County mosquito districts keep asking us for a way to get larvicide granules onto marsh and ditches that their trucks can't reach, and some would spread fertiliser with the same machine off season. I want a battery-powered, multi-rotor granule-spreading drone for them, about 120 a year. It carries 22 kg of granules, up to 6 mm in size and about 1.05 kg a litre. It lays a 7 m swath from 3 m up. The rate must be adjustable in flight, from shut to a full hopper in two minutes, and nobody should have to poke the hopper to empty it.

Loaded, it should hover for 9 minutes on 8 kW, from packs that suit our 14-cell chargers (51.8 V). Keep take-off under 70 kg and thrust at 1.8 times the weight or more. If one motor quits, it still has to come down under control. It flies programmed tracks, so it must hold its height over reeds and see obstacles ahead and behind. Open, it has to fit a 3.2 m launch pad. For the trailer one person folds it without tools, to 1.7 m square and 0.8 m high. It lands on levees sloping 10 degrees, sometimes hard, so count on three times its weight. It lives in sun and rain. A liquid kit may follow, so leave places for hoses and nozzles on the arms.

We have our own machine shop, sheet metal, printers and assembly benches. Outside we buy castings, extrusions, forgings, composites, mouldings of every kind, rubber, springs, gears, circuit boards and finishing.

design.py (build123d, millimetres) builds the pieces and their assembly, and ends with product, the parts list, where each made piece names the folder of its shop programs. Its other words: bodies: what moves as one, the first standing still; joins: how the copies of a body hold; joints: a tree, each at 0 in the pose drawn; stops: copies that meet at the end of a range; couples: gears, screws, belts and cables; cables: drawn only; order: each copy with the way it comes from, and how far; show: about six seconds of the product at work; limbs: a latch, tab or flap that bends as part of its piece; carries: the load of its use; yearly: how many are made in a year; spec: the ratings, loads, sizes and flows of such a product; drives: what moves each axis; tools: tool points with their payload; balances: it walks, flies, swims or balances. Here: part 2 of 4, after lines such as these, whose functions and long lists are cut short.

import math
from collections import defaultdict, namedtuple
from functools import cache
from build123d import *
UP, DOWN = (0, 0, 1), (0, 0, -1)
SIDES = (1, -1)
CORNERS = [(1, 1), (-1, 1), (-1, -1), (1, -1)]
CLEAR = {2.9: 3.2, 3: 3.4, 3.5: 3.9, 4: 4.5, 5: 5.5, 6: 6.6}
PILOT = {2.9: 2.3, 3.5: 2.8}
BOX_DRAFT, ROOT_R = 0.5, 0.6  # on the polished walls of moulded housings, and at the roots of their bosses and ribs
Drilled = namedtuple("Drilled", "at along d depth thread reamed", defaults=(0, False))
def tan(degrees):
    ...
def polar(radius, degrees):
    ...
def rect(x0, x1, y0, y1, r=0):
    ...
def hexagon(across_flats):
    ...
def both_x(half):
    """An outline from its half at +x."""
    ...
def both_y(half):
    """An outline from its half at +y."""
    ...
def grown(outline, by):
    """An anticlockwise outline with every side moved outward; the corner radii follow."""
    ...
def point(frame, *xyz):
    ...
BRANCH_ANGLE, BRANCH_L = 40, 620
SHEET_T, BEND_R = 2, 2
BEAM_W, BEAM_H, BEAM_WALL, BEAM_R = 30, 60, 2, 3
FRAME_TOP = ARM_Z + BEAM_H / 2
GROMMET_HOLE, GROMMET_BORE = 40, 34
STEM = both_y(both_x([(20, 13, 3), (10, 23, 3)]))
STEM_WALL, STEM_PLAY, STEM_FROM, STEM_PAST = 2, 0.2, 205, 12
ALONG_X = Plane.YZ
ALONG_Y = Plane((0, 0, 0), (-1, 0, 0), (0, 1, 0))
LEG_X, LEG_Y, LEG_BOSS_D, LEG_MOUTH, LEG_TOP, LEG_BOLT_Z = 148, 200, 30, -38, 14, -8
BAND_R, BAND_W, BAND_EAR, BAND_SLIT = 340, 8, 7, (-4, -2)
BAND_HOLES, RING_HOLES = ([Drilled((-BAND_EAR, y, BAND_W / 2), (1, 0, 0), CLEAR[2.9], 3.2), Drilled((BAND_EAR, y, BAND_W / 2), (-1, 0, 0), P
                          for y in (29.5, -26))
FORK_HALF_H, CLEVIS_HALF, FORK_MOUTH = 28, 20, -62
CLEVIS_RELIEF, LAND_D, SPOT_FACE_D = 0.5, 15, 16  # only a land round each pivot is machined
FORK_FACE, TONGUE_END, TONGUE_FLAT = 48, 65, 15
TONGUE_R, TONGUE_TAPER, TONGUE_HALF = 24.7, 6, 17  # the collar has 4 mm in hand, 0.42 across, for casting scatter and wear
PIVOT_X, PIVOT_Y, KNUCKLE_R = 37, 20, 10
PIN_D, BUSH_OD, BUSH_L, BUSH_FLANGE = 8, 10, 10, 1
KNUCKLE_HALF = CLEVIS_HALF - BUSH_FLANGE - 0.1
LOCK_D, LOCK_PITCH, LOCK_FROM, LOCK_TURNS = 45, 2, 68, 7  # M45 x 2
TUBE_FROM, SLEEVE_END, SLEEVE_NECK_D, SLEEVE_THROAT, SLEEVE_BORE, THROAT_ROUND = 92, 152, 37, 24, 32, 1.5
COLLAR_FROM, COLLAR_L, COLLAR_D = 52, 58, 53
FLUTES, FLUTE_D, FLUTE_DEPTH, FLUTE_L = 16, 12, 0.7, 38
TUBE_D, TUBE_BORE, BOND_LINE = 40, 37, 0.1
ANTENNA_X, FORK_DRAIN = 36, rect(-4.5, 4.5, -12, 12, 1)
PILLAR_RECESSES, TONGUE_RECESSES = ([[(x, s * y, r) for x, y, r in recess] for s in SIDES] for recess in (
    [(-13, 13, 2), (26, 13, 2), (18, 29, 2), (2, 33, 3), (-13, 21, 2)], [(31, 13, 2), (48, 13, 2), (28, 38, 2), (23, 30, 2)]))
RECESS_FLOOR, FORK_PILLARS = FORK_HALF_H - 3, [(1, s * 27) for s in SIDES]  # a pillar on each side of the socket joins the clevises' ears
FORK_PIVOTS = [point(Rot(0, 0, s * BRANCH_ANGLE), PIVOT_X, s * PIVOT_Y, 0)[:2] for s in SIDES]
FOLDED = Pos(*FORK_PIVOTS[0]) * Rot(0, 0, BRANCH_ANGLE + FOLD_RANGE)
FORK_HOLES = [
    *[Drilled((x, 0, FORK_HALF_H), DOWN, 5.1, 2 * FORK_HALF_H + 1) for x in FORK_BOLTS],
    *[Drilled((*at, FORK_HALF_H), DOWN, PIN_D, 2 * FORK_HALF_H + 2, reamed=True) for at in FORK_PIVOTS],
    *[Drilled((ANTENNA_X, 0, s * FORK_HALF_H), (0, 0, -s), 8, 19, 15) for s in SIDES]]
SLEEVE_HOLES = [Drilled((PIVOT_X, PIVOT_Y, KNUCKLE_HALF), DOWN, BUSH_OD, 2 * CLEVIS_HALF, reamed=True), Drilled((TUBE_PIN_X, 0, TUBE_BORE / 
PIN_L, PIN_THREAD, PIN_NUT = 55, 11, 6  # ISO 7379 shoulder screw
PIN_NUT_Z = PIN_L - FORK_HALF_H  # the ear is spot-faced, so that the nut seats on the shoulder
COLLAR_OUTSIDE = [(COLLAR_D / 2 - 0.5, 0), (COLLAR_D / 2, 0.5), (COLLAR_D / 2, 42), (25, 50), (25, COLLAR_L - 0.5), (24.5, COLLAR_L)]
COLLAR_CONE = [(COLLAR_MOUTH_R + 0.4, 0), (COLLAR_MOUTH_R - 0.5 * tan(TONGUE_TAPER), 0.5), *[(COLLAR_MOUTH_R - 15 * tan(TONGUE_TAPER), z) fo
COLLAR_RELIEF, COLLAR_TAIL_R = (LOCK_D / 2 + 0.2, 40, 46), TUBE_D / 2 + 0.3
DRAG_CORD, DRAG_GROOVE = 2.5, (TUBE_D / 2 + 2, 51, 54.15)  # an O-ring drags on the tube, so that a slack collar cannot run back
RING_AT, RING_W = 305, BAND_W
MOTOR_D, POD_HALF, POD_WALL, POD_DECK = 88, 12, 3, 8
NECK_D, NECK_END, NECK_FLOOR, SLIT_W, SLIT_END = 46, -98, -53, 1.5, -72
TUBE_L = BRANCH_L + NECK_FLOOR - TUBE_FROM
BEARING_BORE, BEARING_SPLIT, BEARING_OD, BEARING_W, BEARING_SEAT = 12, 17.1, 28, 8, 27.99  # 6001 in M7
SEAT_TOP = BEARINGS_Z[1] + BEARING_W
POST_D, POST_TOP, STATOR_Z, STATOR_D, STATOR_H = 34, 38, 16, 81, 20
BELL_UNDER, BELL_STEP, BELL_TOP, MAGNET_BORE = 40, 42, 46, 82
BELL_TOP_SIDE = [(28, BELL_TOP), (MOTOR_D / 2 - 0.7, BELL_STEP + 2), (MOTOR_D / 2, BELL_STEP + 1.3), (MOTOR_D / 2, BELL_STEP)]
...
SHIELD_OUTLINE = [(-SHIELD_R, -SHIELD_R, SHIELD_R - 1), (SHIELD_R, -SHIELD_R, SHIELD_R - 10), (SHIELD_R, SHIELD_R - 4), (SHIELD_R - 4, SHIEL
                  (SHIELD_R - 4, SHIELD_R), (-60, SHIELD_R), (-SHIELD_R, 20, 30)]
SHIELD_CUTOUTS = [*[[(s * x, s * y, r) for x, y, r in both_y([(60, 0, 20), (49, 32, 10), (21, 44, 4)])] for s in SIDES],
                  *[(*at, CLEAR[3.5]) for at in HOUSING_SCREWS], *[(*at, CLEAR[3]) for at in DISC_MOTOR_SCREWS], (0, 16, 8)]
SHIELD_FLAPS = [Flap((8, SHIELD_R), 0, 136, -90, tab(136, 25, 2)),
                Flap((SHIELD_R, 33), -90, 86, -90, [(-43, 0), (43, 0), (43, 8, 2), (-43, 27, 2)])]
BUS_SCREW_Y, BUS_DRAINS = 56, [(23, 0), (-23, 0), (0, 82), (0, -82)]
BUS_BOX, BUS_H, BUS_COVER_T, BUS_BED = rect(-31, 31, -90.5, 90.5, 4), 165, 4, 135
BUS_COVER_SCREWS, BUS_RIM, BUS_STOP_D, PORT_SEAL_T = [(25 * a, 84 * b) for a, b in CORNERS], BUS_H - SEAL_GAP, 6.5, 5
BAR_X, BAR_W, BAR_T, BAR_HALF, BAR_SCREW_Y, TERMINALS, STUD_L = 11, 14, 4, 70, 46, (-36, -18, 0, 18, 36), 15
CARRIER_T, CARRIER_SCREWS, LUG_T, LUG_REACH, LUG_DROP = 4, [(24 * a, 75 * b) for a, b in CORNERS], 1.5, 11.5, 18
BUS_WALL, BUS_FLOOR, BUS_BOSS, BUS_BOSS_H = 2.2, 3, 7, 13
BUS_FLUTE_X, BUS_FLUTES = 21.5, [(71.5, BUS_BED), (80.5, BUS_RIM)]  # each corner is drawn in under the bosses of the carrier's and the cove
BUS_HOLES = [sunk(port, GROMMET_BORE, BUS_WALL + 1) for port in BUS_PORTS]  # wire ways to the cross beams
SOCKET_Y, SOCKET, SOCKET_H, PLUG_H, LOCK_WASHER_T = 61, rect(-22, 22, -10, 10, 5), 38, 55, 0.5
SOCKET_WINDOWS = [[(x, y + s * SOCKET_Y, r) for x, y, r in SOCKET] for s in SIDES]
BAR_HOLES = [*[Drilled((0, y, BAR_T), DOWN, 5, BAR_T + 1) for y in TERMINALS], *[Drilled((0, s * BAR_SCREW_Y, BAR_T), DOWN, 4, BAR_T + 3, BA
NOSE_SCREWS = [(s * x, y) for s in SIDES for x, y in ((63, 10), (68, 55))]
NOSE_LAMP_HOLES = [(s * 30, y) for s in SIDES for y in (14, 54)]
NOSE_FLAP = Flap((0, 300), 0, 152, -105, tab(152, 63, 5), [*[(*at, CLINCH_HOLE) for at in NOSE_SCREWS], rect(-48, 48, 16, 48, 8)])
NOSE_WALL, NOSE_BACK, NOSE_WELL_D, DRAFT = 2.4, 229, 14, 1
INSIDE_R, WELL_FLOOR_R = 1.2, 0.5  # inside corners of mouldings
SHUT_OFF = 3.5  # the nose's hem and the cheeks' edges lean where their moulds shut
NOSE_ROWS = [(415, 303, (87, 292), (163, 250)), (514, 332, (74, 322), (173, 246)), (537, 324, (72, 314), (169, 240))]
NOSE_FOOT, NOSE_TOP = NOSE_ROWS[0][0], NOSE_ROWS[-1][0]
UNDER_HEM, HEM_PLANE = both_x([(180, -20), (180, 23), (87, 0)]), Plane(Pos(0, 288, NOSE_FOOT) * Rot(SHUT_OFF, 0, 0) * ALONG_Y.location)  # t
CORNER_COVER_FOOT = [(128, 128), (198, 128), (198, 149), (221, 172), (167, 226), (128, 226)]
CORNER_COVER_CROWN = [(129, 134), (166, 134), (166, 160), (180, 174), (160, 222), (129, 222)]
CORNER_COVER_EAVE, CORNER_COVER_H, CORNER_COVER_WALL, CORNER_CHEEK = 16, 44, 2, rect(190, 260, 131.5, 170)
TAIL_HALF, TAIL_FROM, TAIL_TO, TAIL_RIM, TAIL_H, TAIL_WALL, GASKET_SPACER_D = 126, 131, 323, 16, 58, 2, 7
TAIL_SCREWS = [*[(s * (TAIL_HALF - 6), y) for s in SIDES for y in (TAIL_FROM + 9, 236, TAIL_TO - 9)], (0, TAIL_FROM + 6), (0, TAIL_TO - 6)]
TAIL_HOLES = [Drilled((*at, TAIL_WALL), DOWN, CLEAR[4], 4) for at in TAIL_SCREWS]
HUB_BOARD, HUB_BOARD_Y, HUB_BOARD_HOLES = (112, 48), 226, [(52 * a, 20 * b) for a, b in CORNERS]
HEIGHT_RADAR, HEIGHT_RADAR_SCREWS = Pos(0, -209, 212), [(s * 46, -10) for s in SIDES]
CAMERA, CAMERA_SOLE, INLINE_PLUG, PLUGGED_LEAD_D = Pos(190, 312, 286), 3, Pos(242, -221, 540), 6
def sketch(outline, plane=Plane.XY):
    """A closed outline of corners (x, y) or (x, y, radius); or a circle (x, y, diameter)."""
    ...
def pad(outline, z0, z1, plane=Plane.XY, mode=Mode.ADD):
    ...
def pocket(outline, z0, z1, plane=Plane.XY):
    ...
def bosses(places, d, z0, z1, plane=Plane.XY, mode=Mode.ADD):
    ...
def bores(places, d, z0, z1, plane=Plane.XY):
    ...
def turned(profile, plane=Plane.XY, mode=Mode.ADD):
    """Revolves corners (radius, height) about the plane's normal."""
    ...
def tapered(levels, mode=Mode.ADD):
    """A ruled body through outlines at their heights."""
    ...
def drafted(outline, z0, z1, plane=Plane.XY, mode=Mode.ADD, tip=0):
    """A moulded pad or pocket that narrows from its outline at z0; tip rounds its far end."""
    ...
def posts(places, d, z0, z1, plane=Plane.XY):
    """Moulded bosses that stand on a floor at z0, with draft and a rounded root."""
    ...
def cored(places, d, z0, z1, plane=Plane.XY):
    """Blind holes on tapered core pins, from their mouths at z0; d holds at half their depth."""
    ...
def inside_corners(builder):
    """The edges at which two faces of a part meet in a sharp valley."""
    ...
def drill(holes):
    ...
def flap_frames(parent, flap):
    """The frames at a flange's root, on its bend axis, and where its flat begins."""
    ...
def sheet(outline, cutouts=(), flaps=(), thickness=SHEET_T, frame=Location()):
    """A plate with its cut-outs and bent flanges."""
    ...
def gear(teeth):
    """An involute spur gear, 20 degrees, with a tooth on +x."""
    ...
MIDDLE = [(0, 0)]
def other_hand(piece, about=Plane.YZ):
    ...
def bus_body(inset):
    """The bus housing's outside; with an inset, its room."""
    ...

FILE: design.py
def bus_moulding():
    with BuildPart() as housing:
        add(bus_body(0))
        add(bus_body(BUS_WALL), mode=Mode.SUBTRACT)
        for a, b in CORNERS:
            for y, top in BUS_FLUTES:
                drafted(rect(a * BUS_FLUTE_X, a * (BUS_FLUTE_X + BUS_BOSS), b * y, b * (y + BUS_BOSS), 1), top - 1, top - BUS_BOSS_H)
        for y in (-31, 31):  # floor ribs
            drafted(rect(-29, 29, y - 1, y + 1), 1, 40)
        fillet(inside_corners(housing), 1)
        bosses(BUS_COVER_SCREWS, BUS_STOP_D, BUS_RIM, BUS_H)
        cored(BUS_COVER_SCREWS, PILOT[2.9], BUS_H, BUS_H - 11)
        bores(BUS_DRAINS, 4, 0, BUS_FLOOR)
        cored(CARRIER_SCREWS, PILOT[3.5], BUS_BED, BUS_BED - 10.5)
        bores([(0, s * BUS_SCREW_Y) for s in SIDES], CLEAR[4], 0, BUS_FLOOR)
    return housing.part


def make_bus_housing():
    with BuildPart() as housing:
        add(bus_moulding())
        drill(BUS_HOLES)
    return housing.part


def make_bus_gasket():
    with BuildPart() as gasket:
        sheet(BUS_BOX, [*[grown(window, -0.5) for window in SOCKET_WINDOWS], *[(*at, BUS_STOP_D) for at in BUS_COVER_SCREWS]], thickness=SEAL_T)
    return gasket.part


def make_port_seal():
    return make_ring(GROMMET_BORE, GROMMET_HOLE + 4, 0, PORT_SEAL_T)


def make_bus_bar():
    with BuildPart() as bar:
        sheet(rect(-BAR_W / 2, BAR_W / 2, -BAR_HALF, BAR_HALF, 3), [(0, s * SOCKET_Y, CLEAR[6]) for s in SIDES], thickness=BAR_T)
        drill(BAR_HOLES)
    return bar.part


def make_bus_carrier():
    half = BAR_X + BAR_W / 2
    with BuildPart() as carrier:
        sheet(both_y(both_x([(half, 50, 2), (half + 5, 53, 2), (half + 5, 65, 2), (half + 10, 70, 2), (half + 10, 79, 3)])), [(*at, CLEAR[3.5]) for at in CARRIER_SCREWS], thickness=CARRIER_T)
        bores([(a * BAR_X, b * BAR_SCREW_Y) for a, b in CORNERS], CLEAR[4], 0, CARRIER_T)
        bores([(a * BAR_X, b * SOCKET_Y) for a, b in CORNERS], 13, 0, CARRIER_T)
    return carrier.part


def make_bus_cover():
    with BuildPart() as cover:
        sheet(BUS_BOX, [grown(window, 0.4) for window in SOCKET_WINDOWS], thickness=BUS_COVER_T)
        bores(BUS_COVER_SCREWS, CLEAR[2.9], 0, BUS_COVER_T)
    return cover.part


# ---- Covers
NOSE_FLANGE = flap_frames(Pos(0, 0, FRAME_TOP), NOSE_FLAP)[2] * Pos(0, 0, SHEET_T)
NOSE_NOTCH = [(x, y - CHUTE_Y, r) for x, y, r in grown(CHUTE_PLAN, 1.5 - waist(NOSE_TOP))]  # round the chute


def nose_body(inset):
    """The nose's facets and screw wells; with an inset, the room behind them, open below and behind."""
    back, top = NOSE_BACK - 2 * inset, NOSE_TOP - inset
    flange = Plane(NOSE_FLANGE)
    with BuildPart() as body:
        tapered([(z, grown(both_x([(corner[0] + (corner[1] - back) * tan(DRAFT), back), corner, crease, (0, prow)]), -inset)) for z, prow, crease, corner in NOSE_ROWS])
        split(bisect_by=Plane(Pos(0, NOSE_BACK, top - 0.2) * Rot(-DRAFT, 0, 0)), keep=Keep.BOTTOM)
        if inset:
            fillet([edge for edge in body.edges() if edge.center().Y > NOSE_BACK and edge.center().Z > NOSE_FOOT + 1], INSIDE_R)
        for x, y in NOSE_SCREWS:
            with BuildPart(mode=Mode.SUBTRACT) as well:
                r = NOSE_WELL_D / 2 + inset
                turned([(0, -6), (r - 0.3, -6), (r + 1.5, 30), (0, 30)], Plane(point(NOSE_FLANGE, x, y, NOSE_WALL), (1, 0, 0), (0, 1, 0)))
                split(bisect_by=flange.offset(NOSE_WALL - inset))
                fillet(well.faces().sort_by(Axis.Y)[0].edges(), INSIDE_R)
        if inset:  # the roots of the wells
            fillet([edge for face in body.faces() for root in face.inner_wires() for edge in root.edges()], INSIDE_R)
    return body.part


def make_nose_cover():
    with BuildPart() as nose:
        add(nose_body(0))
        add(nose_body(NOSE_WALL), mode=Mode.SUBTRACT)
        for places, d in ((NOSE_SCREWS, 5), (NOSE_LAMP_HOLES, 3)):
            bores([(-p[0], p[2]) for p in (point(NOSE_FLANGE, *at, NOSE_WALL / 2) for at in places)], d, NOSE_BACK, 340, ALONG_Y)
        pocket(NOSE_NOTCH, NOSE_TOP - 6, NOSE_TOP)
        pocket(UNDER_HEM, -80, 40, HEM_PLANE)
    return nose.part


def corner_body(inset):
    """A corner cover with its screw well, down to the foot of its cheek; with an inset, the room in it."""
    levels = [(z - inset / 2, grown(CORNER_COVER_FOOT, -inset - z * tan(DRAFT))) for z in (-BEAM_H, CORNER_COVER_EAVE)]
    r, floor = 4.5 + inset, 0 if inset else 3
    with BuildPart() as body:
        tapered([*levels, (CORNER_COVER_H - inset, grown(CORNER_COVER_CROWN, -inset))])
        turned([(0, floor), (r, floor, WELL_FLOOR_R), (r + CORNER_COVER_H * tan(DRAFT), CORNER_COVER_H), (0, CORNER_COVER_H)], Plane(Pos(LEG_X, LEG_Y)), Mode.SUBTRACT)
        if inset:
            fillet([edge for edge in body.edges() if edge.bounding_box().max.Z > CORNER_COVER_EAVE / 2], INSIDE_R)
        else:  # the valley that runs from the cheek's foot to the crown
            fillet([body.edges().filter_by(Plane.XY, reverse=True).sort_by_distance(end)[0]
                    for end in ((*CORNER_COVER_FOOT[2], -BEAM_H), (*CORNER_COVER_CROWN[2], CORNER_COVER_H))], INSIDE_R)
    return body.part


def cheek_wedge():
    """The wedge between the leaning edges of a corner cover's cheek."""
    with BuildPart() as wedge:
        tapered([(-BEAM_H, grown(CORNER_CHEEK, -BEAM_H * tan(SHUT_OFF))), (0, CORNER_CHEEK)])
    return wedge.part


@cache
def make_corner_cover():
    with BuildPart() as cover:
        add(corner_body(0))
        add(corner_body(CORNER_COVER_WALL), mode=Mode.SUBTRACT)
        with BuildPart(mode=Mode.SUBTRACT):  # only the cheek goes down the node's flank
            pad(grown(CORNER_COVER_FOOT, 5), -BEAM_H, 0)
            add(cheek_wedge(), mode=Mode.SUBTRACT)
        bores([(LEG_X, LEG_Y)], CLEAR[4], 0, 3)
    return cover.part


def make_corner_cover_mirrored():
    return other_hand(make_corner_cover())


def tail_form(skin, margin=0):
    """The shape over which the tail cover is drawn, on its base plate, with a skin on it."""
    rim = rect(-TAIL_HALF, TAIL_HALF, TAIL_FROM, TAIL_TO)
    foot = grown([(x, y, 24) for x, y, _ in grown(rim, -TAIL_RIM)], skin * tan(42))
    with BuildPart() as form:
        pad(grown(rim, margin), -10, skin)
        tapered([(skin, foot), (TAIL_H + skin, grown(foot, -TAIL_H * tan(6)))])
        fillet(form.edges().group_by(Axis.Z)[-1], 10 + skin)
        fillet(form.faces().filter_by(Plane.XY).sort_by(Axis.Z)[1].inner_wires()[0].edges(), 5 - skin)
    return form.part


def make_tail_cover():
    with BuildPart() as cover:
        add(tail_form(TAIL_WALL))
        add(tail_form(0, 5), mode=Mode.SUBTRACT)
        drill(TAIL_HOLES)
    return cover.part


def make_tail_gasket():
    rim = rect(-TAIL_HALF, TAIL_HALF, TAIL_FROM, TAIL_TO, 2)
    with BuildPart() as gasket:
        sheet(rim, [[(x, y, 26) for x, y, _ in grown(rim, -12)], *[(*at, GASKET_SPACER_D) for at in TAIL_SCREWS]], thickness=SEAL_T)
    return gasket.part


# ---- Fork and folding joint
def clevis(side):
    """The slot in which a sleeve swings, between the tongue's flat and the folded stop."""
    branch = Rot(0, 0, BRANCH_ANGLE)
    corners = [(STEM_PAST, 0), point(branch, TONGUE_FLAT / tan(BRANCH_ANGLE), -TONGUE_FLAT, 0), point(branch, 80, -TONGUE_FLAT, 0), (70, 62),
               point(FOLDED, 45, KNUCKLE_R, 0), point(FOLDED, 3, KNUCKLE_R, 0), (8.5, 31), (STEM_PAST, 28)]
    return [(p[0], side * p[1]) for p in corners]


@cache
def fork_casting(stock=0):
    """The fork with so much stock on the lands of its clevises; it is flat over its pillars, where the risers stand."""
    branch = Rot(0, 0, BRANCH_ANGLE)
    head = both_y([point(branch, FORK_FACE, -25, 0)[:2], (*point(branch, FORK_FACE, 30, 0)[:2], 8), (0, 42, 4), (-20, 22), (-20, 12)])
    with BuildPart() as fork:
        pad(grown(STEM, 3), FORK_MOUTH, 0, ALONG_X)
        for x in range(FORK_MOUTH, -20, 12):  # hoops and stringers
            pad(grown(STEM, 5), x, x + 3.5, ALONG_X)
        for z in (-12, 0, 12):
            pad(rect(FORK_MOUTH, -14, -25, 25), z - 1.5, z + 1.5)
        pad(rect(FORK_MOUTH, 0, -9, 9), -FORK_HALF_H, FORK_HALF_H)
        pad(head, -FORK_HALF_H, FORK_HALF_H)
        tip_r = TONGUE_R - (TONGUE_END - 1 - FORK_FACE) * tan(TONGUE_TAPER)
        for s in SIDES:
            axis = Plane(Rot(0, 0, s * BRANCH_ANGLE) * ALONG_X.location)
            with BuildPart():
                turned([(0, FORK_FACE), (TONGUE_R, FORK_FACE), (tip_r, TONGUE_END - 1), (tip_r - 0.8, TONGUE_END), (0, TONGUE_END)], axis)
                pad(rect(-s * TONGUE_FLAT, -s * 30, -TONGUE_HALF, TONGUE_HALF), FORK_FACE, TONGUE_END, axis, Mode.INTERSECT)
        for s in SIDES:
            pocket(clevis(s), -CLEVIS_HALF - CLEVIS_RELIEF, CLEVIS_HALF + CLEVIS_RELIEF)
            for z in (-6, 6):
                pocket(rect(-14, -5, s * 24, s * 45), z - 4.5, z + 4.5)
            for e in SIDES:
                bosses([FORK_PIVOTS[s < 0]], LAND_D, e * (CLEVIS_HALF - stock), e * (CLEVIS_HALF + CLEVIS_RELIEF))
        for recess in (*PILLAR_RECESSES, *TONGUE_RECESSES):
            pocket(recess, -FORK_HALF_H, -RECESS_FLOOR)
        for recess in TONGUE_RECESSES:
            pocket(recess, RECESS_FLOOR, FORK_HALF_H)
        pocket(grown(STEM, STEM_PLAY), FORK_MOUTH, STEM_PAST, ALONG_X)
        loft([sketch(grown(STEM, STEM_PLAY + g), ALONG_X.offset(FORK_MOUTH + 1 - g)).face() for g in (0, 1)], ruled=True, mode=Mode.SUBTRACT)
        pocket(FORK_DRAIN, STEM_PAST, 60, ALONG_X)  # antenna lead and drain
    return fork.part


def make_fork():
    with BuildPart() as fork:
        add(fork_casting())
        for recess in PILLAR_RECESSES:
            pocket(recess, RECESS_FLOOR, FORK_HALF_H)
        bores(FORK_PIVOTS, SPOT_FACE_D, PIN_NUT_Z, FORK_HALF_H)
        drill(FORK_HOLES)
    return fork.part


SLEEVE_TURNED = [(TUBE_BORE / 2 - 0.7, SLEEVE_END), (TUBE_BORE / 2 - BOND_LINE, SLEEVE_END - 1), (TUBE_BORE / 2 - BOND_LINE, TUBE_FROM),
                 (LOCK_D / 2 - 1.5, TUBE_FROM), (LOCK_D / 2, TUBE_FROM - 1.5), (LOCK_D / 2, LOCK_FROM)]


def sleeve_body(outside, stock=0):
    """The hinge sleeve with that profile on its thread and spigot, and so much stock on its knuckle and flat."""
    half, throat = KNUCKLE_HALF + stock, SLEEVE_THROAT / 2
    with BuildPart() as sleeve:
        turned([(0, PIVOT_X), (0, outside[0][1]), *outside, (SLEEVE_NECK_D / 2, LOCK_FROM), (SLEEVE_NECK_D / 2, PIVOT_X)], ALONG_X)
        pad(rect(PIVOT_X, FORK_FACE, 0, PIVOT_Y + KNUCKLE_R), -half, half)
        bosses([(PIVOT_X, PIVOT_Y)], 2 * KNUCKLE_R, -half, half)
        pocket(rect(PIVOT_X, LOCK_FROM, -30, -TONGUE_FLAT - stock), -30, 30)  # flat that lies on the tongue
        turned([(0, 20), (throat + THROAT_ROUND, 20), (throat + THROAT_ROUND, PIVOT_X + 0.3), (throat, PIVOT_X + 0.6, THROAT_ROUND), (throat, LOCK_FROM),
                (SLEEVE_BORE / 2, LOCK_FROM + 5), (SLEEVE_BORE / 2, SLEEVE_END + 5), (0, SLEEVE_END + 5)], ALONG_X, Mode.SUBTRACT)
    return sleeve.part


def make_hinge_sleeve():
    with BuildPart() as sleeve:
        add(sleeve_body(SLEEVE_TURNED))
        drill(SLEEVE_HOLES)
    return sleeve.part


def make_hinge_pin():
    shoulder, tip = PIN_D / 2 - 0.015, -PIN_L - PIN_THREAD
    with BuildPart() as pin:
        turned([(0, 5.5), (5.8, 5.5), (6.5, 4.8), (6.5, 0), (shoulder, 0), (shoulder, -PIN_L), (PIN_NUT / 2, -PIN_L), (PIN_NUT / 2, tip), (0, tip)])
        pocket(hexagon(4), 2.2, 5.5)
    return pin.part


FLUTE_PLACES = [polar((COLLAR_D + FLUTE_D) / 2 - FLUTE_DEPTH, 360 * (k + 0.5) / FLUTES) for k in range(FLUTES)]

def make_lock_collar():
    tail = COLLAR_RELIEF[2]
    with BuildPart() as collar:
        turned([*COLLAR_OUTSIDE, (COLLAR_TAIL_R, COLLAR_L), (COLLAR_TAIL_R, tail), (LOCK_D / 2, tail), (LOCK_D / 2, COLLAR_CONE[-1][1] + 0.2), *COLLAR_CONE[::-1]])
        for groove in (COLLAR_RELIEF, DRAG_GROOVE):
            turned(rect(TUBE_D / 2, *groove), mode=Mode.SUBTRACT)
        bores(FLUTE_PLACES, FLUTE_D, 0, FLUTE_L)
    return collar.part


def make_tube(d, wall, length, holes=()):
    with BuildPart() as tube:
        turned(rect(d / 2 - wall, d / 2, -length / 2, length / 2), ALONG_X)
        drill(holes)
    return tube.part


def make_branch_tube():
    return make_tube(TUBE_D, (TUBE_D - TUBE_BORE) / 2, TUBE_L, TUBE_HOLES)


def make_hose_ring():
    with BuildPart() as ring:
        bosses(MIDDLE, TUBE_D + 6.6, 0, RING_W)
        pad(rect(-BAND_EAR, BAND_EAR, -38, -21, 2), 0, RING_W)
        bores(MIDDLE, TUBE_D, 0, RING_W)
        pocket(rect(*BAND_SLIT, -39, -18), 0, RING_W)
        bores([(sum(BAND_SLIT) / 2, -33.5)], 3.4, 0, RING_W)  # seat for the tie of a spray hose
        drill(RING_HOLES)
    return ring.part


# ---- Power unit
def pod_casting(stock):
    """The pod with so much stock on its bearing bore, controller pad, stator seat and tube bore."""
    with BuildPart() as pod:
        turned([(0, -POD_HALF), (MOTOR_D / 2 - 1.2, -POD_HALF), (MOTOR_D / 2, 1.2 - POD_HALF), (MOTOR_D / 2, POD_HALF), (19, POD_HALF), (19, STATOR_Z),
                (POST_D / 2 + stock, STATOR_Z), (POST_D / 2 + stock, POST_TOP - 0.5 - stock), (POST_D / 2 - 0.5, POST_TOP), (0, POST_TOP)])
        pad(rect(NECK_FLOOR, -28, -24, 24, 2), -POD_HALF, POD_HALF)
        bosses(MIDDLE, NECK_D, NECK_END, NECK_FLOOR + 3, ALONG_X)
        for x in (NECK_END, SLIT_END + 2):
            bosses(MIDDLE, NECK_D + 2, x, x + 2, ALONG_X)
        pad(rect(NECK_END + 2, SLIT_END - 4, -30.5, 30.5, 4), EAR_UNDER, EAR_TOP)
        bosses([(CLOCK_X, 0)], 10, -CLOCK_SEAT, 0)
        bosses(ESC_SCREWS, 7, POD_HALF, STATOR_Z - 0.5)
        with BuildPart(mode=Mode.SUBTRACT):  # room for the controller
            roof = POD_DECK + ESC_PAD_H
            bosses(MIDDLE, MOTOR_D - 2 * POD_WALL, -POD_HALF, roof)
            pocket(rect(-50, POD_BULKHEAD, -45, 45), -POD_HALF, roof)
            bores([(1.03 * x, 1.03 * y) for x, y in COVER_SCREWS], 10, -POD_HALF, roof)
            pocket(ESC_PAD, POD_DECK - stock, roof)
        pocket(POD_WINDOW, NECK_FLOOR, POD_BULKHEAD, ALONG_X)
        bore_r, seat_r = TUBE_D / 2 - stock, BEARING_SEAT / 2 - stock
        turned([(0, NECK_END), (TUBE_D / 2 + 0.8, NECK_END), (bore_r, NECK_END + 0.8 + stock), (bore_r, NECK_FLOOR), (0, NECK_FLOOR)], ALONG_X, Mode.SUBTRACT)
        turned([(0, POD_DECK - stock), (BEARING_OD / 2 + 0.4 + stock, POD_DECK - stock), (seat_r, POD_DECK + 0.4 + stock), (seat_r, SEAT_TOP - stock), (0, SEAT_TOP - stock)], mode=Mode.SUBTRACT)
        bores(MIDDLE, BEARING_OD - 3, POD_DECK, POST_TOP)
        bores(PHASE_WIRES, PHASE_D + 1.5, POD_DECK, STATOR_Z)
        bores([LAMP_WIRE], 6, -POD_HALF, -POD_DECK)
    return pod.part


POD_HOLES = [Drilled((*at, -POD_HALF), UP, 3, 10, 7.5) for at in (*COVER_SCREWS, *[(LAMP_X, s * LAMP_SCREW_Y) for s in SIDES])]
CLOCK_HOLE = Drilled((CLOCK_X, 0, -CLOCK_SEAT), UP, 4, 9, 7.5)


def make_motor_pod():
    with BuildPart() as pod:
        add(pod_casting(0))
        pocket(rect(NECK_END, SLIT_END, -32, 32), -SLIT_W / 2, SLIT_W / 2)
        bores(CLAMP_SCREWS, CLEAR[3], 0, EAR_TOP)
        bores(CLAMP_SCREWS, 3, EAR_UNDER, 0)
        bores(ESC_SCREWS, 3, POD_DECK, STATOR_Z)
        drill([*POD_HOLES, CLOCK_HOLE])
    return pod.part


def make_pod_cover():
    rim_r, crown, boss = MOTOR_D / 2 - 1.5, 3, NOZZLE_PAD
    with BuildPart() as cover:
        turned([(0, 0), (rim_r, 0), (rim_r - 0.5, MOULD_WALL), (27, MOULD_WALL), (19, MOULD_WALL + crown), (0, MOULD_WALL + crown)])
        tapered([(MOULD_WALL + crown, boss), (MOULD_WALL + crown + 4, grown(boss, -0.6))])  # pad for a spray nozzle
        for angle in (40, 90, 270, 320):
            pad(rect(24, rim_r - 2, -0.6, 0.6), 1, MOULD_WALL + 1, Plane(Rot(0, 0, angle)))
        turned([(0, 0), (26.5, 0), (18.5, crown), (0, crown)], mode=Mode.SUBTRACT)
        tapered([(crown, grown(boss, -1.7)), (crown + 4, grown(boss, -2.3))], Mode.SUBTRACT)
        bores([(0, s * 11) for s in SIDES], 4, MOULD_WALL + crown + 3.4, 10)
        pocket(rect(-50, COVER_EDGE, -45, 45), 0, 10)
        bores(COVER_SCREWS, CLEAR[3], 0, MOULD_WALL)
    return cover.part


def make_lens():
    with BuildPart() as lens:
        foot = rect(-9.5, 9.5, -24, 24, 6)
        tapered([(0, foot), (1, grown(foot, -tan(DRAFT))), (14, rect(-7, 7, -23.5, 23.5, 5.5))])
        fillet(lens.edges().group_by(Axis.Z)[-1], 1.2)
        tapered(LENS_ROOM, Mode.SUBTRACT)
        fillet(lens.faces().filter_by(Plane.XY).sort_by(Axis.Z)[1].edges(), MOULD_WALL / 2)
        for s in SIDES:
            well = rect(-4.6, 4.6, s * LAMP_SCREW_Y - 3.4, s * LAMP_SCREW_Y + 3.4, 3)
            tapered([(MOULD_WALL, well), (14, grown(well, 0.4))], Mode.SUBTRACT)
        fillet(lens.faces().filter_by(Plane.XY).group_by(Axis.Z)[1].edges(), WELL_FLOOR_R)
        bores([(0, s * LAMP_SCREW_Y) for s in SIDES], CLEAR[3], 0, MOULD_WALL)
    return lens.part


def make_board(size, holes=()):
    with BuildPart() as board:
        sheet(rect(-size[0] / 2, size[0] / 2, -size[1] / 2, size[1] / 2), [(*at, 3.2) for at in holes], thickness=BOARD_T)
    return board.part


def make_lamp_board():
    return make_board(LAMP_BOARD)


def make_hub_board():
    return make_board(HUB_BOARD, HUB_BOARD_HOLES)


def make_spreader_board():
    return make_board(SPREADER_BOARD, SPREADER_BOARD_HOLES)


def make_controller():
    terminals = [(x, PHASE_POST_Y) for x, _ in PHASE_WIRES]
    with BuildPart() as controller:
        pad(ESC_PAD, -9, POD_DECK)
        bores(MIDDLE, 24, 2, POD_DECK)
        pocket(rect(-30, 30, PHASE_POST_Y - 5, 30), -9, 0)
        pocket(rect(terminals[0][0] - 3, terminals[-1][0] + 3, PHASE_POST_Y + 8, 30), 0, 3)  # room for the phases' bends
        pocket(rect(6, 30, -30, -15, 3), -9, 0)
        bosses(terminals, 6, -7, 0)
        bores(terminals, 2.5, -7, -5.5)
        bores(ESC_SCREWS, CLEAR[3], 0, POD_DECK)
    return controller.part


def make_stator():
    with BuildPart() as stator:
        turned(both_y([(POST_D / 2 + 0.02, STATOR_H / 2), (27, STATOR_H / 2), (28, STATOR_H / 2 + 2.5), (37, STATOR_H / 2 + 2.5), (38, STATOR_H / 2), (STATOR_D / 2, STATOR_H / 2)]))
        with PolarLocations(36, 18, 10):
            Box(12, 1.6, 2 * STATOR_H, mode=Mode.SUBTRACT)
    return stator.part


def make_ring(bore, outside, z0, z1):
    with BuildPart() as ring:
        turned(rect(bore / 2, outside / 2, z0, z1))
    return ring.part


def make_magnet_ring():
    return make_ring(MAGNET_BORE, MOTOR_D, POD_HALF + 1, BELL_STEP)


def make_spacer(outside, bore, length):
    return make_ring(bore, outside, 0, length)


def make_motor_bell():
    with BuildPart() as bell:
        turned([(BELL_BORE / 2, POST_TOP), *BELL_UNDERSIDE, *BELL_TOP_SIDE[::-1], (BELL_BORE / 2 + 0.5, BELL_TOP), (BELL_BORE / 2, BELL_TOP - 0.5)])
        bores(VENTS, VENT_D, BELL_UNDER, BELL_TOP)
        bores(HUB_SCREWS, 3, BELL_UNDER, BELL_TOP)
    return bell.part


def make_motor_shaft():
    with BuildPart() as shaft:
        turned(SHAFT_PROFILE)
        turned(rect(CLIP_GROOVE / 2, 7, POD_DECK - CLIP_T - 0.1, POD_DECK), mode=Mode.SUBTRACT)  # DIN 6799 groove
    return shaft.part


def make_blade_hub():
    with BuildPart() as hub:
        pad(HUB_OUTLINE, 0, HUB_BASE)
        pad(HUB_BLOCK, HUB_BASE, HUB_H)
        bores(MIDDLE, HUB_BORE, 0, HUB_H)
        bores(HUB_SCREWS, CLEAR[3], 0, HUB_H)
        bores(BLADE_PIVOTS, BLADE_PIN_D, 0, HUB_BASE)
        bores(BLADE_PIVOTS, PIN_HEAD_D, 0, PIN_HEAD_T)
    return hub.part


def make_blade_pin():
    with BuildPart() as pin:
        turned([(0, BLADE_PIN[0][1]), *BLADE_PIN, (0, BLADE_PIN[-1][1])])
        drill([BLADE_PIN_HOLE])
    return pin.part


def make_blade_plate():
    with BuildPart() as plate:
        sheet(HUB_OUTLINE, [(0, 0, 16), *[rect(s * 23 - 5, s * 23 + 5, -7, 7, 3) for s in SIDES]], thickness=BLADE_PLATE_T)
        bores(HUB_SCREWS, CLEAR[3], 0, BLADE_PLATE_T)
        bores(BLADE_PIVOTS, PIN_SPIGOT_D, 0, BLADE_PLATE_T)
    return plate.part


def blade_stations():
    """The blade's rows at even steps of span, faired."""
    first, last, rows = BLADE_ROWS[0][0], BLADE_ROWS[-1][0], []
    for k in range(BLADE_STEPS + 1):
        span = first + (last - first) * k / BLADE_STEPS
        a, b = next(pair for pair in zip(BLADE_ROWS, BLADE_ROWS[1:]) if span <= pair[1][0])
        rows.append([u + (v - u) * (span - a[0]) / (b[0] - a[0]) for u, v in zip(a, b)])
    return [rows[0], *[[(u + 2 * v + w) / 4 for u, v, w in zip(*rows[k:k + 3])] for k in range(BLADE_STEPS - 1)], rows[-1]]


def blade_section(span, lead, trail, pitch, thickness, land, rise):
    """A nearly flat-bottomed aerofoil with a land at both edges."""
    def skin(side, share):
        return [(y := lead + f * (trail - lead), rise + y * tan(pitch) + side * (land / 2 + share * t * (thickness - land))) for f, t in AEROFOIL]

    upper, lower = skin(1, 0.85), skin(-1, 0.15)
    with BuildSketch(ALONG_X.offset(span)) as section:
        with BuildLine():
            Spline(*upper)
            Line(upper[-1], lower[-1])
            Spline(*lower[::-1])
            Line(lower[0], upper[0])
        make_face()
    return section.sketch.face()


@cache
def make_blade_ccw():
    with BuildPart() as blade:
        loft([blade_section(*row) for row in blade_stations()])
        pad(rect(0, BLADE_ROWS[0][0], -BLADE_ROOT_R, BLADE_ROOT_R), -BLADE_ROOT_T / 2, BLADE_ROOT_T / 2)
        bosses(MIDDLE, 2 * BLADE_ROOT_R, -BLADE_ROOT_T / 2, BLADE_ROOT_T / 2)
        bores(MIDDLE, BLADE_PIN_D + 0.2, -BLADE_ROOT_T, BLADE_ROOT_T)
    return blade.part


def make_blade_cw():
    return other_hand(make_blade_ccw(), Plane.XZ)


# ---- Landing gear and cradle
def make_skid():
    with BuildPart() as skid:
        with BuildLine() as path:
            FilletPolyline(*SKID_PATH, radius=SKID_BEND)
        with BuildSketch(Plane(SKID_PATH[0])):
            Circle(SKID_D / 2)
            Circle(SKID_D / 2 - SKID_WALL, mode=Mode.SUBTRACT)
        sweep(path=path.wire())
        drill(SKID_HOLES)
    return skid.part


def make_skid_sleeve():
    return make_tube(FOAM_D, FOAM_WALL, FOAM_L)


def make_cross_brace():
    return make_tube(BRACE_D, SKID_WALL, 2 * BRACE_HALF, BRACE_HOLES)


def make_hopper_rail():
    return make_tube(RAIL_D, SKID_WALL, 2 * RAIL_HALF, RAIL_HOLES)


@cache
def corner_casting():
    split = Plane(LEG_SPLIT)
    with BuildPart() as corner:
        bosses(MIDDLE, SKID_D + 7, -27, 27, LEG_CLAMP)
        pad(rect(-CLAMP_SCREW_Y - 5, CLAMP_SCREW_Y + 5, -5, 5, 4), -15, 0, split)
        bosses([(-RAIL_X, RAIL_Z)], RAIL_D + 7, RAIL_SCREW_Y - 8, RAIL_HALF, ALONG_Y)
        bosses([(BRACE_Y, BRACE_Z)], BRACE_D + 8, BRACE_SCREW_X - 11, 204, ALONG_X)
        bosses([(BRACE_SCREW_X, BRACE_Y)], 12, BRACE_Z - CORNER_PAD, BRACE_Z + CORNER_PAD)
        bosses([(RAIL_X, RAIL_SCREW_Y)], 11, RAIL_Z - CORNER_PAD, RAIL_Z + CORNER_PAD + 1)
        pocket(rect(-50, 50, -50, 50), -CLAMP_GAP, 30, split)
        bores(MIDDLE, SKID_D, -60, 60, LEG_CLAMP)
        bores([(-RAIL_X, RAIL_Z)], RAIL_D + CRADLE_PLAY, 240, RAIL_HALF + 20, ALONG_Y)
        bores([(BRACE_Y, BRACE_Z)], BRACE_D + CRADLE_PLAY, 130, BRACE_HALF + 0.4, ALONG_X)
    return corner.part


def make_brace_corner():
    with BuildPart() as corner:
        add(corner_casting())
        drill(CORNER_HOLES)
    return corner.part


def make_brace_corner_mirrored():
    return other_hand(make_brace_corner())


def cap_casting():
    with BuildPart() as cap:
        bosses(MIDDLE, SKID_D + 7, -27, 27)
        pad(both_y(both_x([(CLAMP_SCREW_Y + 5, 5, 3), (13, 14)])), 0, CAP_EAR, ALONG_X)
        pocket(rect(-30, 30, -30, 30), -20, CLAMP_GAP, ALONG_X)
        bores(MIDDLE, SKID_D, -27, 27)
    return cap.part


def make_clamp_cap():
    with BuildPart() as cap:
        add(cap_casting())
        drill(CAP_HOLES)
    return cap.part


def make_hopper_hanger():
    foot = [point(HANGER_SOLE, x, y, 0)[:2] for x, y in ((0, 14), (0, -6), (HANGER_FOOT, -6), (HANGER_FOOT, 6))]
    with BuildPart() as hanger:
        bosses(MIDDLE, RAIL_D + 9.2, 0, HANGER_T)
        pad([*foot, (-2, -10), (-8, 8)], 0, HANGER_T)
        pad(rect(-5, 5, 0, 15.5, 1), 0, HANGER_T)
        bores(MIDDLE, RAIL_D + 0.2, 0, HANGER_T)
        drill(HANGER_HOLES)
    return hanger.part


def make_camera_mount():
    x, y, z = CAMERA.position
    sole = BRACE_Z + CORNER_PAD
    with BuildPart() as mount:
        pad(rect(BRACE_SCREW_X - 8, BRACE_SCREW_X + 8, BRACE_Y - 13, y + 12), sole - 5, sole)  # saddle on the brace's socket
        bores([(BRACE_Y, BRACE_Z)], BRACE_D + 8.4, BRACE_SCREW_X - 8, BRACE_SCREW_X + 8, ALONG_X)
        pocket(rect(BRACE_SCREW_X - 8, BRACE_SCREW_X + 8, BRACE_Y - 6.2, BRACE_Y + 6.2), sole - 5, sole)
        pad(rect(BRACE_SCREW_X - 8, BRACE_SCREW_X + 10, BRACE_Y - 13, y + 12), sole, sole + 9)
        pad([(-152, sole), (-182, sole), (-190, sole + 14), (-x - 22, z - 8), (-x - 22, z), (-152, z)], y - 10, y + 12, ALONG_Y)
        pocket(rect(-172, -158, sole + 9, z - 6, 3), y - 10, y + 12, ALONG_Y)
        screws = [(x + s * 11, y) for s in SIDES]
        bores(screws, CLEAR[3], sole, z)
        bores(screws, 6.5, sole, z - 3)
        bores([(BRACE_SCREW_X, BRACE_Y)], CLEAR[4], sole, sole + CAMERA_SOLE)
        bores([(BRACE_SCREW_X, BRACE_Y)], 11.5, sole + CAMERA_SOLE, sole + 9)
    return mount.part


# ---- Hopper, chute and lid
def chute_level(z, by=0):
    return z, grown(CHUTE_PLAN, by - waist(z))


def shoulder(inset):
    """The hopper's rear right shoulder; with an inset, the room in it."""
    with BuildPart() as block:
        pad(grown(SHOULDER, -inset), -SHOULDER_Y[0] - inset, inset - SHOULDER_Y[1], Plane.XZ)
        fillet([e for e in block.edges() if e.center().X > SHOULDER[0][0] + 10], 6 - inset)
    return block.part


@cache
def hopper_body(inset):
    """The hopper's outside; with an inset, its room."""
    lift, top, rest = inset / math.cos(math.radians(SLOPE)), HOPPER_TOP - inset, shoulder(inset)
    with BuildPart() as funnel:
        tapered([(z + lift, [polar((SLOPE_R + (z - SLOPE_Z) / tan(SLOPE)) / math.cos(math.pi / 8), 22.5 + 45 * k) for k in range(8)]) for z in (SLOPE_Z - 14, HOPPER_TOP + 5)])
        fillet([e for e in funnel.edges() if e.bounding_box().size.Z > 100], 60 - inset)
    with BuildPart() as body:
        tapered([(z, grown(HOPPER_PLAN, -inset - (HOPPER_TOP - z) * tan(HOPPER_DRAFT))) for z in (OUTLET_Z, top)])
        add(funnel.part, mode=Mode.INTERSECT)
        walls = [e for f in body.faces() if abs(f.normal_at().Z) < 0.1 for e in f.edges()]
        fillet([e for e in walls if e.bounding_box().max.Z < top - 1], 18 - inset)
        fillet(body.edges().group_by(Axis.Z)[-1], 8 - inset)
        outlet = [(OUTLET_R - inset + (z - BAYONET_Z) * tan(1), z) for z in (OUTLET_Z + inset, SLOPE_Z + 15)]
        turned([(0, outlet[0][1]), *outlet, (0, outlet[1][1])])
        tapered([(z, [(x, y + CHUTE_Y, r) for x, y, r in grown(CHUTE_PLAN, -inset - waist(CHUTE_FOOT) + (CHUTE_FOOT - z) * tan(CHUTE_DRAFT))]) for z in (top - 2, NECK_TOP - inset)])
        with Locations(*[Rot(0, 0, turn) * Pos(0, y) for turn in (0, 180) for y in (0, -sum(SHOULDER_Y))]):
            add(rest)
        fillet([e for face in body.faces() for rim in face.inner_wires() if rim.bounding_box().size.Z > 20 for e in rim.edges()], TANK_WALL + inset)
        if inset:
            fillet([e for face in body.faces().filter_by(GeomType.PLANE) for rim in face.inner_wires() for e in rim.edges()], inset)
    return body.part


def make_hopper():
    with BuildPart() as hopper:
        add(hopper_body(0))
        add(hopper_body(TANK_WALL), mode=Mode.SUBTRACT)
        pocket(THROAT, NECK_TOP - 5, NECK_TOP, Plane(CHUTE))
        pocket(OUTLET, OUTLET_Z, OUTLET_Z + 5)
        drill(HOPPER_HOLES)
    return hopper.part


def chute_body(inset):
    with BuildPart() as body:
        tapered([chute_level(CHUTE_FOOT + inset, -inset), chute_level(CHUTE_TOP - inset, -inset)])
    return body.part


def make_chute():
    with BuildPart() as chute:
        add(chute_body(0))
        add(chute_body(TANK_WALL), mode=Mode.SUBTRACT)
        pocket(THROAT, CHUTE_FOOT, CHUTE_FOOT + 5)
        pocket(FILLER, CHUTE_TOP - 5, CHUTE_TOP)
        drill(CHUTE_HOLES)
    return chute.part


def make_chute_sleeve():
    heights = (HOPPER_TOP + 0.5, CHUTE_FOOT, SLEEVE_TOP)
    with BuildPart() as sleeve:
        bead = [chute_level(CHUTE_FOOT + z, by) for z, by in ((-5, 3), (-2, 4.5), (2, 4.5), (5, 3))]
        tapered([chute_level(heights[0], 3), *bead, chute_level(heights[-1], 3)])
        pad([(-13, 0), (9, 0), (9, 8), (4, 8), (2, 6.5), (1, 8), (-6, 8), (-13, 2)], -6, 6, Plane(SLEEVE_LUG * ALONG_X.location))
        tapered([chute_level(z, ROTO_PLAY) for z in heights], Mode.SUBTRACT)
        for seat in (*NECK_SEATS, *CHUTE_SEATS):
            bosses(MIDDLE, 14, 0.05, 2, Plane(seat))
            bores(MIDDLE, CLEAR[4], -1, 4, Plane(seat))
    return sleeve.part


def make_chute_gasket():
    with BuildPart() as gasket:
        sheet(chute_level(CHUTE_FOOT, ROTO_PLAY)[1], [THROAT], thickness=SEAL_T)
    return gasket.part


def make_lid():
    top, (y, z) = LID_Z + LID_T, LID_HINGE
    with BuildPart() as lid:
        pad(CHUTE_PLAN, LID_Z, top)
        pad(grown(CHUTE_PLAN, -8), LID_Z - 7, LID_Z)
        pocket(grown(CHUTE_PLAN, -10), LID_Z - 7, top - 2.4)
        for x in (-44, -22, 22, 44):  # ribs in line with the lugs
            pad(rect(x - 1.5, x + 1.5, 9 - CHUTE_FRONT, CHUTE_FRONT - 9), LID_Z - 7, top)
        front = -CHUTE_FRONT
        pad([(front + 5, top), (front - 15, top, 2), (front - 15, top - 6), (front - 5, top - 28), (front - 2, top - 28), (front - 2, LID_Z), (front + 5, LID_Z)], -34, 34, ALONG_X)
        for s in SIDES:  # hinge lugs; their tails stop the open lid
            lug = (s * (LID_KNUCKLE + 0.4), s * LID_LUG)
            bosses([LID_HINGE], 10, *lug, ALONG_X)
            pad([(y - 14, top), (y - 14, LID_Z), (y - 4, LID_Z), (y, z + LID_TAIL[1]), (y + LID_TAIL[0], z + LID_TAIL[1]), (y + LID_TAIL[0], top)], *lug, ALONG_X)
        bores([LID_HINGE], LID_PIN_D + 0.3, -LID_LUG, LID_LUG, ALONG_X)
    return lid.part


def make_lid_seal():
    with BuildPart() as seal:
        sheet(grown(CHUTE_PLAN, -1.5), [grown(CHUTE_PLAN, -5.5)], thickness=SEAL_T)
    return seal.part


def make_lid_hinge():
    y, z = LID_HINGE
    stop = y + point(Rot(0, 0, -LID_RANGE), *LID_TAIL, 0)[0]
    low, high = CHUTE_TOP - 42, CHUTE_TOP - 3
    with BuildPart() as hinge:
        pad([(CHUTE_FRONT - waist(low), low), (stop, low), (stop, high), (CHUTE_FRONT - waist(high), high)], -LID_LUG, LID_LUG, ALONG_X)
        pad([(stop, low), (y, low), (y + 4.5, z), (y - 4.5, z), (stop, high)], -LID_KNUCKLE, LID_KNUCKLE, ALONG_X)
        bosses([LID_HINGE], 10, -LID_KNUCKLE, LID_KNUCKLE, ALONG_X)
        bores([LID_HINGE], LID_PIN_D + 0.3, -LID_KNUCKLE, LID_KNUCKLE, ALONG_X)
        for seat in HINGE_SEATS:
            bores(MIDDLE, CLEAR[4], -1, 3, Plane(seat))
            bores(MIDDLE, 8.5, 2.95, 8, Plane(seat))
    return hinge.part


def make_lid_pin():
    with BuildPart() as pin:
        bosses(MIDDLE, LID_PIN_D, -LID_PIN_HALF, LID_PIN_HALF)
        for s in SIDES:
            turned(rect(LID_CLIP[0] / 2, LID_PIN_D, s * LID_GROOVE[0], s * LID_GROOVE[1]), mode=Mode.SUBTRACT)
    return pin.part


def make_lid_catch():
    with BuildPart() as catch:
        pad([(-7, 0), (6, 0), (7, 1.2, INSIDE_R), (CATCH_HOOK, 1.2, ROOT_R), (CATCH_HOOK + 0.05, -2.6), (CATCH_HOOK + 0.8, -2.6), (CATCH_HOOK + 5.5, 1.2), (CATCH_HOOK + 5.5, 2.5),
             (7, 2.5, INSIDE_R), (6, 3), (-7, 3)], -CATCH_W / 2, CATCH_W / 2, ALONG_X)
        bores(MIDDLE, CLEAR[4], 0, 3)
    return catch.part

def make_radar_mount():
    slope, (_, y, z) = Plane(RADAR_SEAT), HEIGHT_RADAR.position
    with BuildPart() as mount:
        pad(rect(-51, 51, y - 22, y + 22, 4), z, z + 3)
        pad(both_x([(RADAR_EAR_X, -42), (RADAR_EAR_X, -8), (RADAR_EAR_X - 6, -8), (RADAR_EAR_X - 6, -22, 10)]), 0, 3, slope)
        for s in SIDES:
            pocket(rect(s * 5, s * 21, -37, -31, 2), 0, 3, slope)
            pad(rect(s * RADAR_EAR_X - 6, s * RADAR_EAR_X + 6, -50, 6, 5), 0, RADAR_EAR_T, slope)
            pad([point(RADAR_SEAT, 0, -14, 1)[1:], point(RADAR_SEAT, 0, -48, 1)[1:], (y + 20, z + 1), (y - 18, z + 1)], s * 42, s * 48, ALONG_X)
        screws = [(dx, y + dy) for dx, dy in HEIGHT_RADAR_SCREWS]
        bosses(screws, 9, z, z + 10)
        bores(screws, PILOT[2.9], z, z + 8)
        bores([(s * RADAR_EAR_X, 0) for s in SIDES], CLEAR[4], 0, RADAR_EAR_T, slope)
    return mount.part


# ---- Spreader
def barrel_r(z):
    return HOUSING_R - (z - BOX_TOP) * tan(BOX_DRAFT)


def barrel():
    """The spreader's barrel and its collar, still solid."""
    with BuildPart() as solid:
        turned([(0, COLLAR_Z - 4), (HOUSING_R - 1, COLLAR_Z - 4), (HOUSING_R + 1, COLLAR_Z), (HOUSING_R + 1, HOUSING_TOP), (0, HOUSING_TOP)])
        for behind in (rect(-SHIELD_R, 0, 0, SHIELD_R), rect(0, SHIELD_R, COLLAR_END, SHIELD_R)):
            pocket(behind, HOUSING_Z, HOUSING_TOP)
        turned([(0, HOUSING_Z), *[(barrel_r(z), z) for z in (HOUSING_Z, HOUSING_TOP)], (0, HOUSING_TOP)])
    return solid.part


def bore_barrel(slides, side):
    """The bore with its ledge, the twist lock's slots, the key's hole, and the corings in the seam's lugs."""
    under, upper = ORIFICE_Z - LEDGE_T, [(HOUSING_BORE_R + (z - OUTLET_Z) * tan(BOX_DRAFT), z) for z in (ORIFICE_Z, HOUSING_TOP - 1)]
    turned([(0, HOUSING_Z), (HOUSING_BORE_R + 0.3, HOUSING_Z), (HOUSING_BORE_R, under, 1), (LEDGE_R + 0.1, under), (LEDGE_R, ORIFICE_Z), *upper,
            (HOUSING_BORE_R + 1, HOUSING_TOP), (0, HOUSING_TOP)], mode=Mode.SUBTRACT)
    for slide in slides:
        drafted(BAYONET_SLOT, side * BAYONET_REACH, -side * BAYONET_REACH, slide, Mode.SUBTRACT)
    pocket(KEY_HOLE, LEDGE_R, SEAM_LUG_R, ALONG_X)
    for s in SIDES:
        for z0, z1 in SEAM_CORINGS:
            drafted(rect(s * (HOUSING_R - 0.5), s * (SEAM_LUG_R - 2.5), z0, z1, 1.5), 0, side * SEAM_LUG / 2, Plane.XZ, Mode.SUBTRACT, ROOT_R)


def make_spreader_shell():
    (x, y), half, plan = ORIFICE_SCREWS[0], INSERT_BOSS / 2, Plane(CRAFT)
    with BuildPart() as shell:
        add(barrel())
        split(bisect_by=Plane.XZ)
        drafted(rect(-SEAM_RIB_R, SEAM_RIB_R, 0, 2 * HOUSING_TOP), 0, SEAM_LUG, Plane.XZ)
        drafted(rect(-SEAM_LUG_R, SEAM_LUG_R, 0, SEAM_LUG_TOP), 0, SEAM_LUG, Plane.XZ, tip=1)
        for across, ahead in SHELL_FEET:
            drafted(rect(across - 5, across + 5, 0, HOUSING_Z + 14), max(0, -ahead - 16), 4.5 - ahead, Plane.XZ, tip=3)
        bosses(MIDDLE, 2 * SHIELD_R, HOUSING_Z, HOUSING_TOP, mode=Mode.INTERSECT)
        bore_barrel(BAYONET_SLIDES[1:], 1)
        pad(rect(x - half - 1, x + half + 1, 1 - HOUSING_R, y + half + 1, 3), ORIFICE_Z - LEDGE_T, ORIFICE_Z, plan)
        for outline in (rect(x - BOX_WALL / 2, x + BOX_WALL / 2, 1 - HOUSING_R, y), (x, y, INSERT_BOSS)):
            drafted(outline, ORIFICE_Z, ORIFICE_Z - INSERT_BOSS_H, plan)
        bores(ORIFICE_SCREWS[:1], 4, ORIFICE_Z - 8, ORIFICE_Z, plan)
        cored(SHELL_FEET, PILOT[3.5], HOUSING_Z, HOUSING_Z + 12)
        cored(FOOT_CORINGS, FOOT_CORING_D, HOUSING_Z, HOUSING_Z + 12)
        for seat in SEAM_SCREWS:
            bores(MIDDLE, CLEAR[2.9], -SEAM_LUG, 0, Plane(CRAFT * seat))
        pocket(rect(-20, 20, -2, 2), -1, 2, Plane(CRAFT * on_wall(270, HOUSING_R, BAYONET_Z, 0)))  # grip slot
    return shell.part


def drive_box():
    """The solid barrel with the rooms of the board and the gears, their bosses, and the end of the stirrer motor's tunnel."""
    servo, (bx, by, bz), floor = Plane(SERVO), SPREADER_BOARD_AT, HOUSING_Z + BOX_WALL
    board = [(bx + x, by + y) for x, y in SPREADER_BOARD_HOLES]
    with BuildPart() as end:
        drafted(grown(TUNNEL, BOX_WALL), HOUSING_Z, BOX_TOP)
        split(bisect_by=Plane(TUNNEL_END), keep=Keep.BOTTOM)
    with BuildPart() as box:
        for outline in (DRIVE_BOX, BOX_EAR):
            drafted(grown(outline, (BOX_TOP - HOUSING_Z) * tan(BOX_DRAFT)), HOUSING_Z, BOX_TOP)
        for room in (BOARD_ROOM, GEAR_ROOM):
            drafted(room, BOX_TOP, floor, mode=Mode.SUBTRACT)
        add([SEAM * barrel(), end.part])
        fillet([edge for edge in inside_corners(box) if edge.center().Z < BOX_TOP - 1], ROOT_R)
        posts(HOUSING_SCREWS[3:], 7.5, floor, HOUSING_Z + 14)
        posts(SERVO_SCREWS, 6.4, floor, SERVO_EAR_Z, servo)
        posts(board, 6, floor, bz)
        bosses(BOX_SCREWS, BUS_STOP_D, BOX_TOP, BOX_TOP + SEAL_GAP)
        cored(BOX_SCREWS, 5, HOUSING_Z, BOX_TOP - 11)
        cored(HOUSING_SCREWS[3:], PILOT[3.5], HOUSING_Z, HOUSING_Z + 12)
        cored(BOX_SCREWS, PILOT[2.9], BOX_TOP + SEAL_GAP, BOX_TOP - 9)
        cored(SERVO_SCREWS, PILOT[2.9], SERVO_EAR_Z, floor + 2, servo)
        cored(board, PILOT[2.9], bz, bz - 8.6)
        bores(GEAR_DRAINS, 10, HOUSING_Z, floor)
    return box.part


def tunnel_walls():
    """The tunnel within the barrel, still solid, and the bosses of the orifice plate's inserts."""
    (x, y), half = ORIFICE_SCREWS[2], INSERT_BOSS / 2
    with BuildPart() as walls:
        drafted(grown(TUNNEL, BOX_WALL), ORIFICE_Z, HOUSING_Z)
        pad(both_x([(29, 42.5), (40, 58), (24, HOUSING_R)]), ORIFICE_Z - LEDGE_T, ORIFICE_Z)
        drafted(rect(-x - half, x + half, y - half, y + half, half - 0.2), ORIFICE_Z, ORIFICE_Z - INSERT_BOSS_H)
        bosses(MIDDLE, HOUSING_R + HOUSING_BORE_R, HOUSING_Z, ORIFICE_Z, mode=Mode.INTERSECT)
    return walls.part


def tunnel_room():
    with BuildPart() as room:
        drafted(TUNNEL, HOUSING_Z, ORIFICE_Z)
        split(bisect_by=Plane(TUNNEL_END).offset(-LEAD_SEAL_L), keep=Keep.BOTTOM)
    return room.part


def housing_moulding():
    with BuildPart() as housing:
        add(CRAFT * drive_box())
        drafted(rect(-SEAM_RIB_R - 0.5, SEAM_RIB_R + 0.5, -SEAM_LUG, SEAM_LUG), HOUSING_Z, HOUSING_TOP)
        drafted(both_x([(SEAM_LUG_R, -SEAM_LUG), (SEAM_LUG_R, SEAM_LUG + 0.3, 2), (LEDGE_R, SEAM_LUG + 0.5)]), HOUSING_Z, SEAM_LUG_TOP)
        split(bisect_by=Plane.XZ, keep=Keep.BOTTOM)
        bore_barrel(BAYONET_SLIDES[:1], -1)
        add(CRAFT * tunnel_walls())
        add(CRAFT * tunnel_room(), mode=Mode.SUBTRACT)
        drafted(PINION_WINDOW, -45, -HOUSING_R - 1, Plane.XZ, Mode.SUBTRACT)
        drafted(BOX_CORING, HOUSING_Z, BOX_TOP - BOX_WALL, Plane(CRAFT), Mode.SUBTRACT)
        bores(ORIFICE_SCREWS[1:], 4, ORIFICE_Z - 8, ORIFICE_Z, Plane(CRAFT))
        for seat in SEAM_SCREWS:
            bores(MIDDLE, PILOT[2.9], -SEAM_PILOT, 0, Plane(CRAFT * seat))
    return housing.part


def make_spreader_housing():
    with BuildPart() as housing:
        add(housing_moulding())
        drill(HOUSING_HOLES)
    return housing.part


def box_cover(thickness, barrel_r, screw_hole):
    with BuildPart() as cover:
        pad(DRIVE_BOX, 0, thickness)
        pad(BOX_EAR, 0, thickness)
        pocket(rect(DRIVE_BOX[0][0], 0, 0, 40), 0, thickness)
        bores(MIDDLE, 2 * barrel_r, 0, thickness)
        bores(BOX_SCREWS, screw_hole, 0, thickness)
    return cover.part


def make_drive_box_lid():
    return box_cover(BOX_LID_T, HOUSING_R + 0.2, CLEAR[2.9])


def make_drive_box_gasket():
    return box_cover(SEAL_T, HOUSING_R - 0.8, BUS_STOP_D)  # it presses on the barrel too


def make_spreader_shield():
    with BuildPart() as shield:
        sheet(SHIELD_OUTLINE, SHIELD_CUTOUTS, SHIELD_FLAPS)
    return shield.part


def make_orifice_plate():
    with BuildPart() as plate:
        sheet((0, 0, 2 * HOUSING_BORE_R - 0.6), [*WINDOWS, (0, 0, 10.3)], thickness=ORIFICE_T)
        with Locations(*[(*at, ORIFICE_T) for at in (*ORIFICE_SCREWS, *WORM_SCREWS)]):
            CounterSinkHole(CLEAR[3] / 2, COUNTERSINK / 2, counter_sink_angle=90)
    return plate.part


def make_gate_wheel():
    with BuildPart() as gate:
        extrude(gear(GATE_TEETH), GATE_T)
        bores(MIDDLE, GATE_BORE, 0, GATE_T)
        for window in WINDOWS:
            pocket(window, 0, GATE_T)
    return gate.part


def make_gate_pinion():
    with BuildPart() as pinion:
        extrude(gear(PINION_TEETH), PINION_T)
        pocket(SPLINE, 0, PINION_T)
    return pinion.part


def make_gate_seal():
    return make_ring(OUTLET[2], 2 * HOUSING_BORE_R + 0.6, 0, FELT_T)  # tight in the bore; keeps granules and rain out of the gate's teeth


def make_stirrer():
    under, top = STIRRER_GAP, STIRRER_GAP + 8
    head = [(*point(SWEEP, x, y, 0)[:2], r) for x, y, r in SWEEP_HEAD]
    with BuildPart() as stirrer:
        pad([(-10, 0, 1), (8, 0, 1), (8, under, 3), (42, under, 2), (42, top, 2), (8, top, 3), *head, (-10, top)], 0, STIRRER_T)
        drill(STIRRER_HOLES)
    return stirrer.part


def make_stirrer_sweep():
    with BuildPart() as wire:
        bosses(MIDDLE, SWEEP_D, 0, SWEEP_L, ALONG_X)
        chamfer(wire.edges().filter_by(GeomType.CIRCLE), 0.5)
    return wire.part


def disc_moulding():
    rim, rim_z = DISC_D / 2, DISC_Z + (DISC_D / 2 - DISH_FROM) * tan(DISH)
    with BuildPart() as vane:
        drafted(rect(25, rim - 1.5, -VANE_T / 2, VANE_T / 2, 1), DISC_Z, VANE_TOP)
        pad([(24, DISC_Z + 1), (DISH_FROM, DISC_Z + 1), (rim, rim_z + 1), (rim, VANE_TOP), (DISH_FROM, VANE_TOP), (24, DISC_Z + 7)], -VANE_T, VANE_T, Plane.XZ, Mode.INTERSECT)
    with BuildPart() as disc:
        turned([(0, DISC_Z), (DISH_FROM, DISC_Z), (rim, rim_z), (rim - DISC_T * tan(DRAFT), rim_z + DISC_T), (DISH_FROM, DISC_Z + DISC_T, 20),
                (22, DISC_Z + DISC_T, INSIDE_R), (21, DISC_HUB), (0, DISC_HUB)])
        with PolarLocations(0, VANES):
            add(vane.part)
        fillet(disc.edges(Select.NEW), INSIDE_R)
        bores(DISC_SCREWS, CLEAR[3], DISC_Z, DISC_HUB)
    return disc.part


def make_spreading_disc():
    with BuildPart() as disc:
        add(disc_moulding())
        drill([DISC_BORE])
    return disc.part
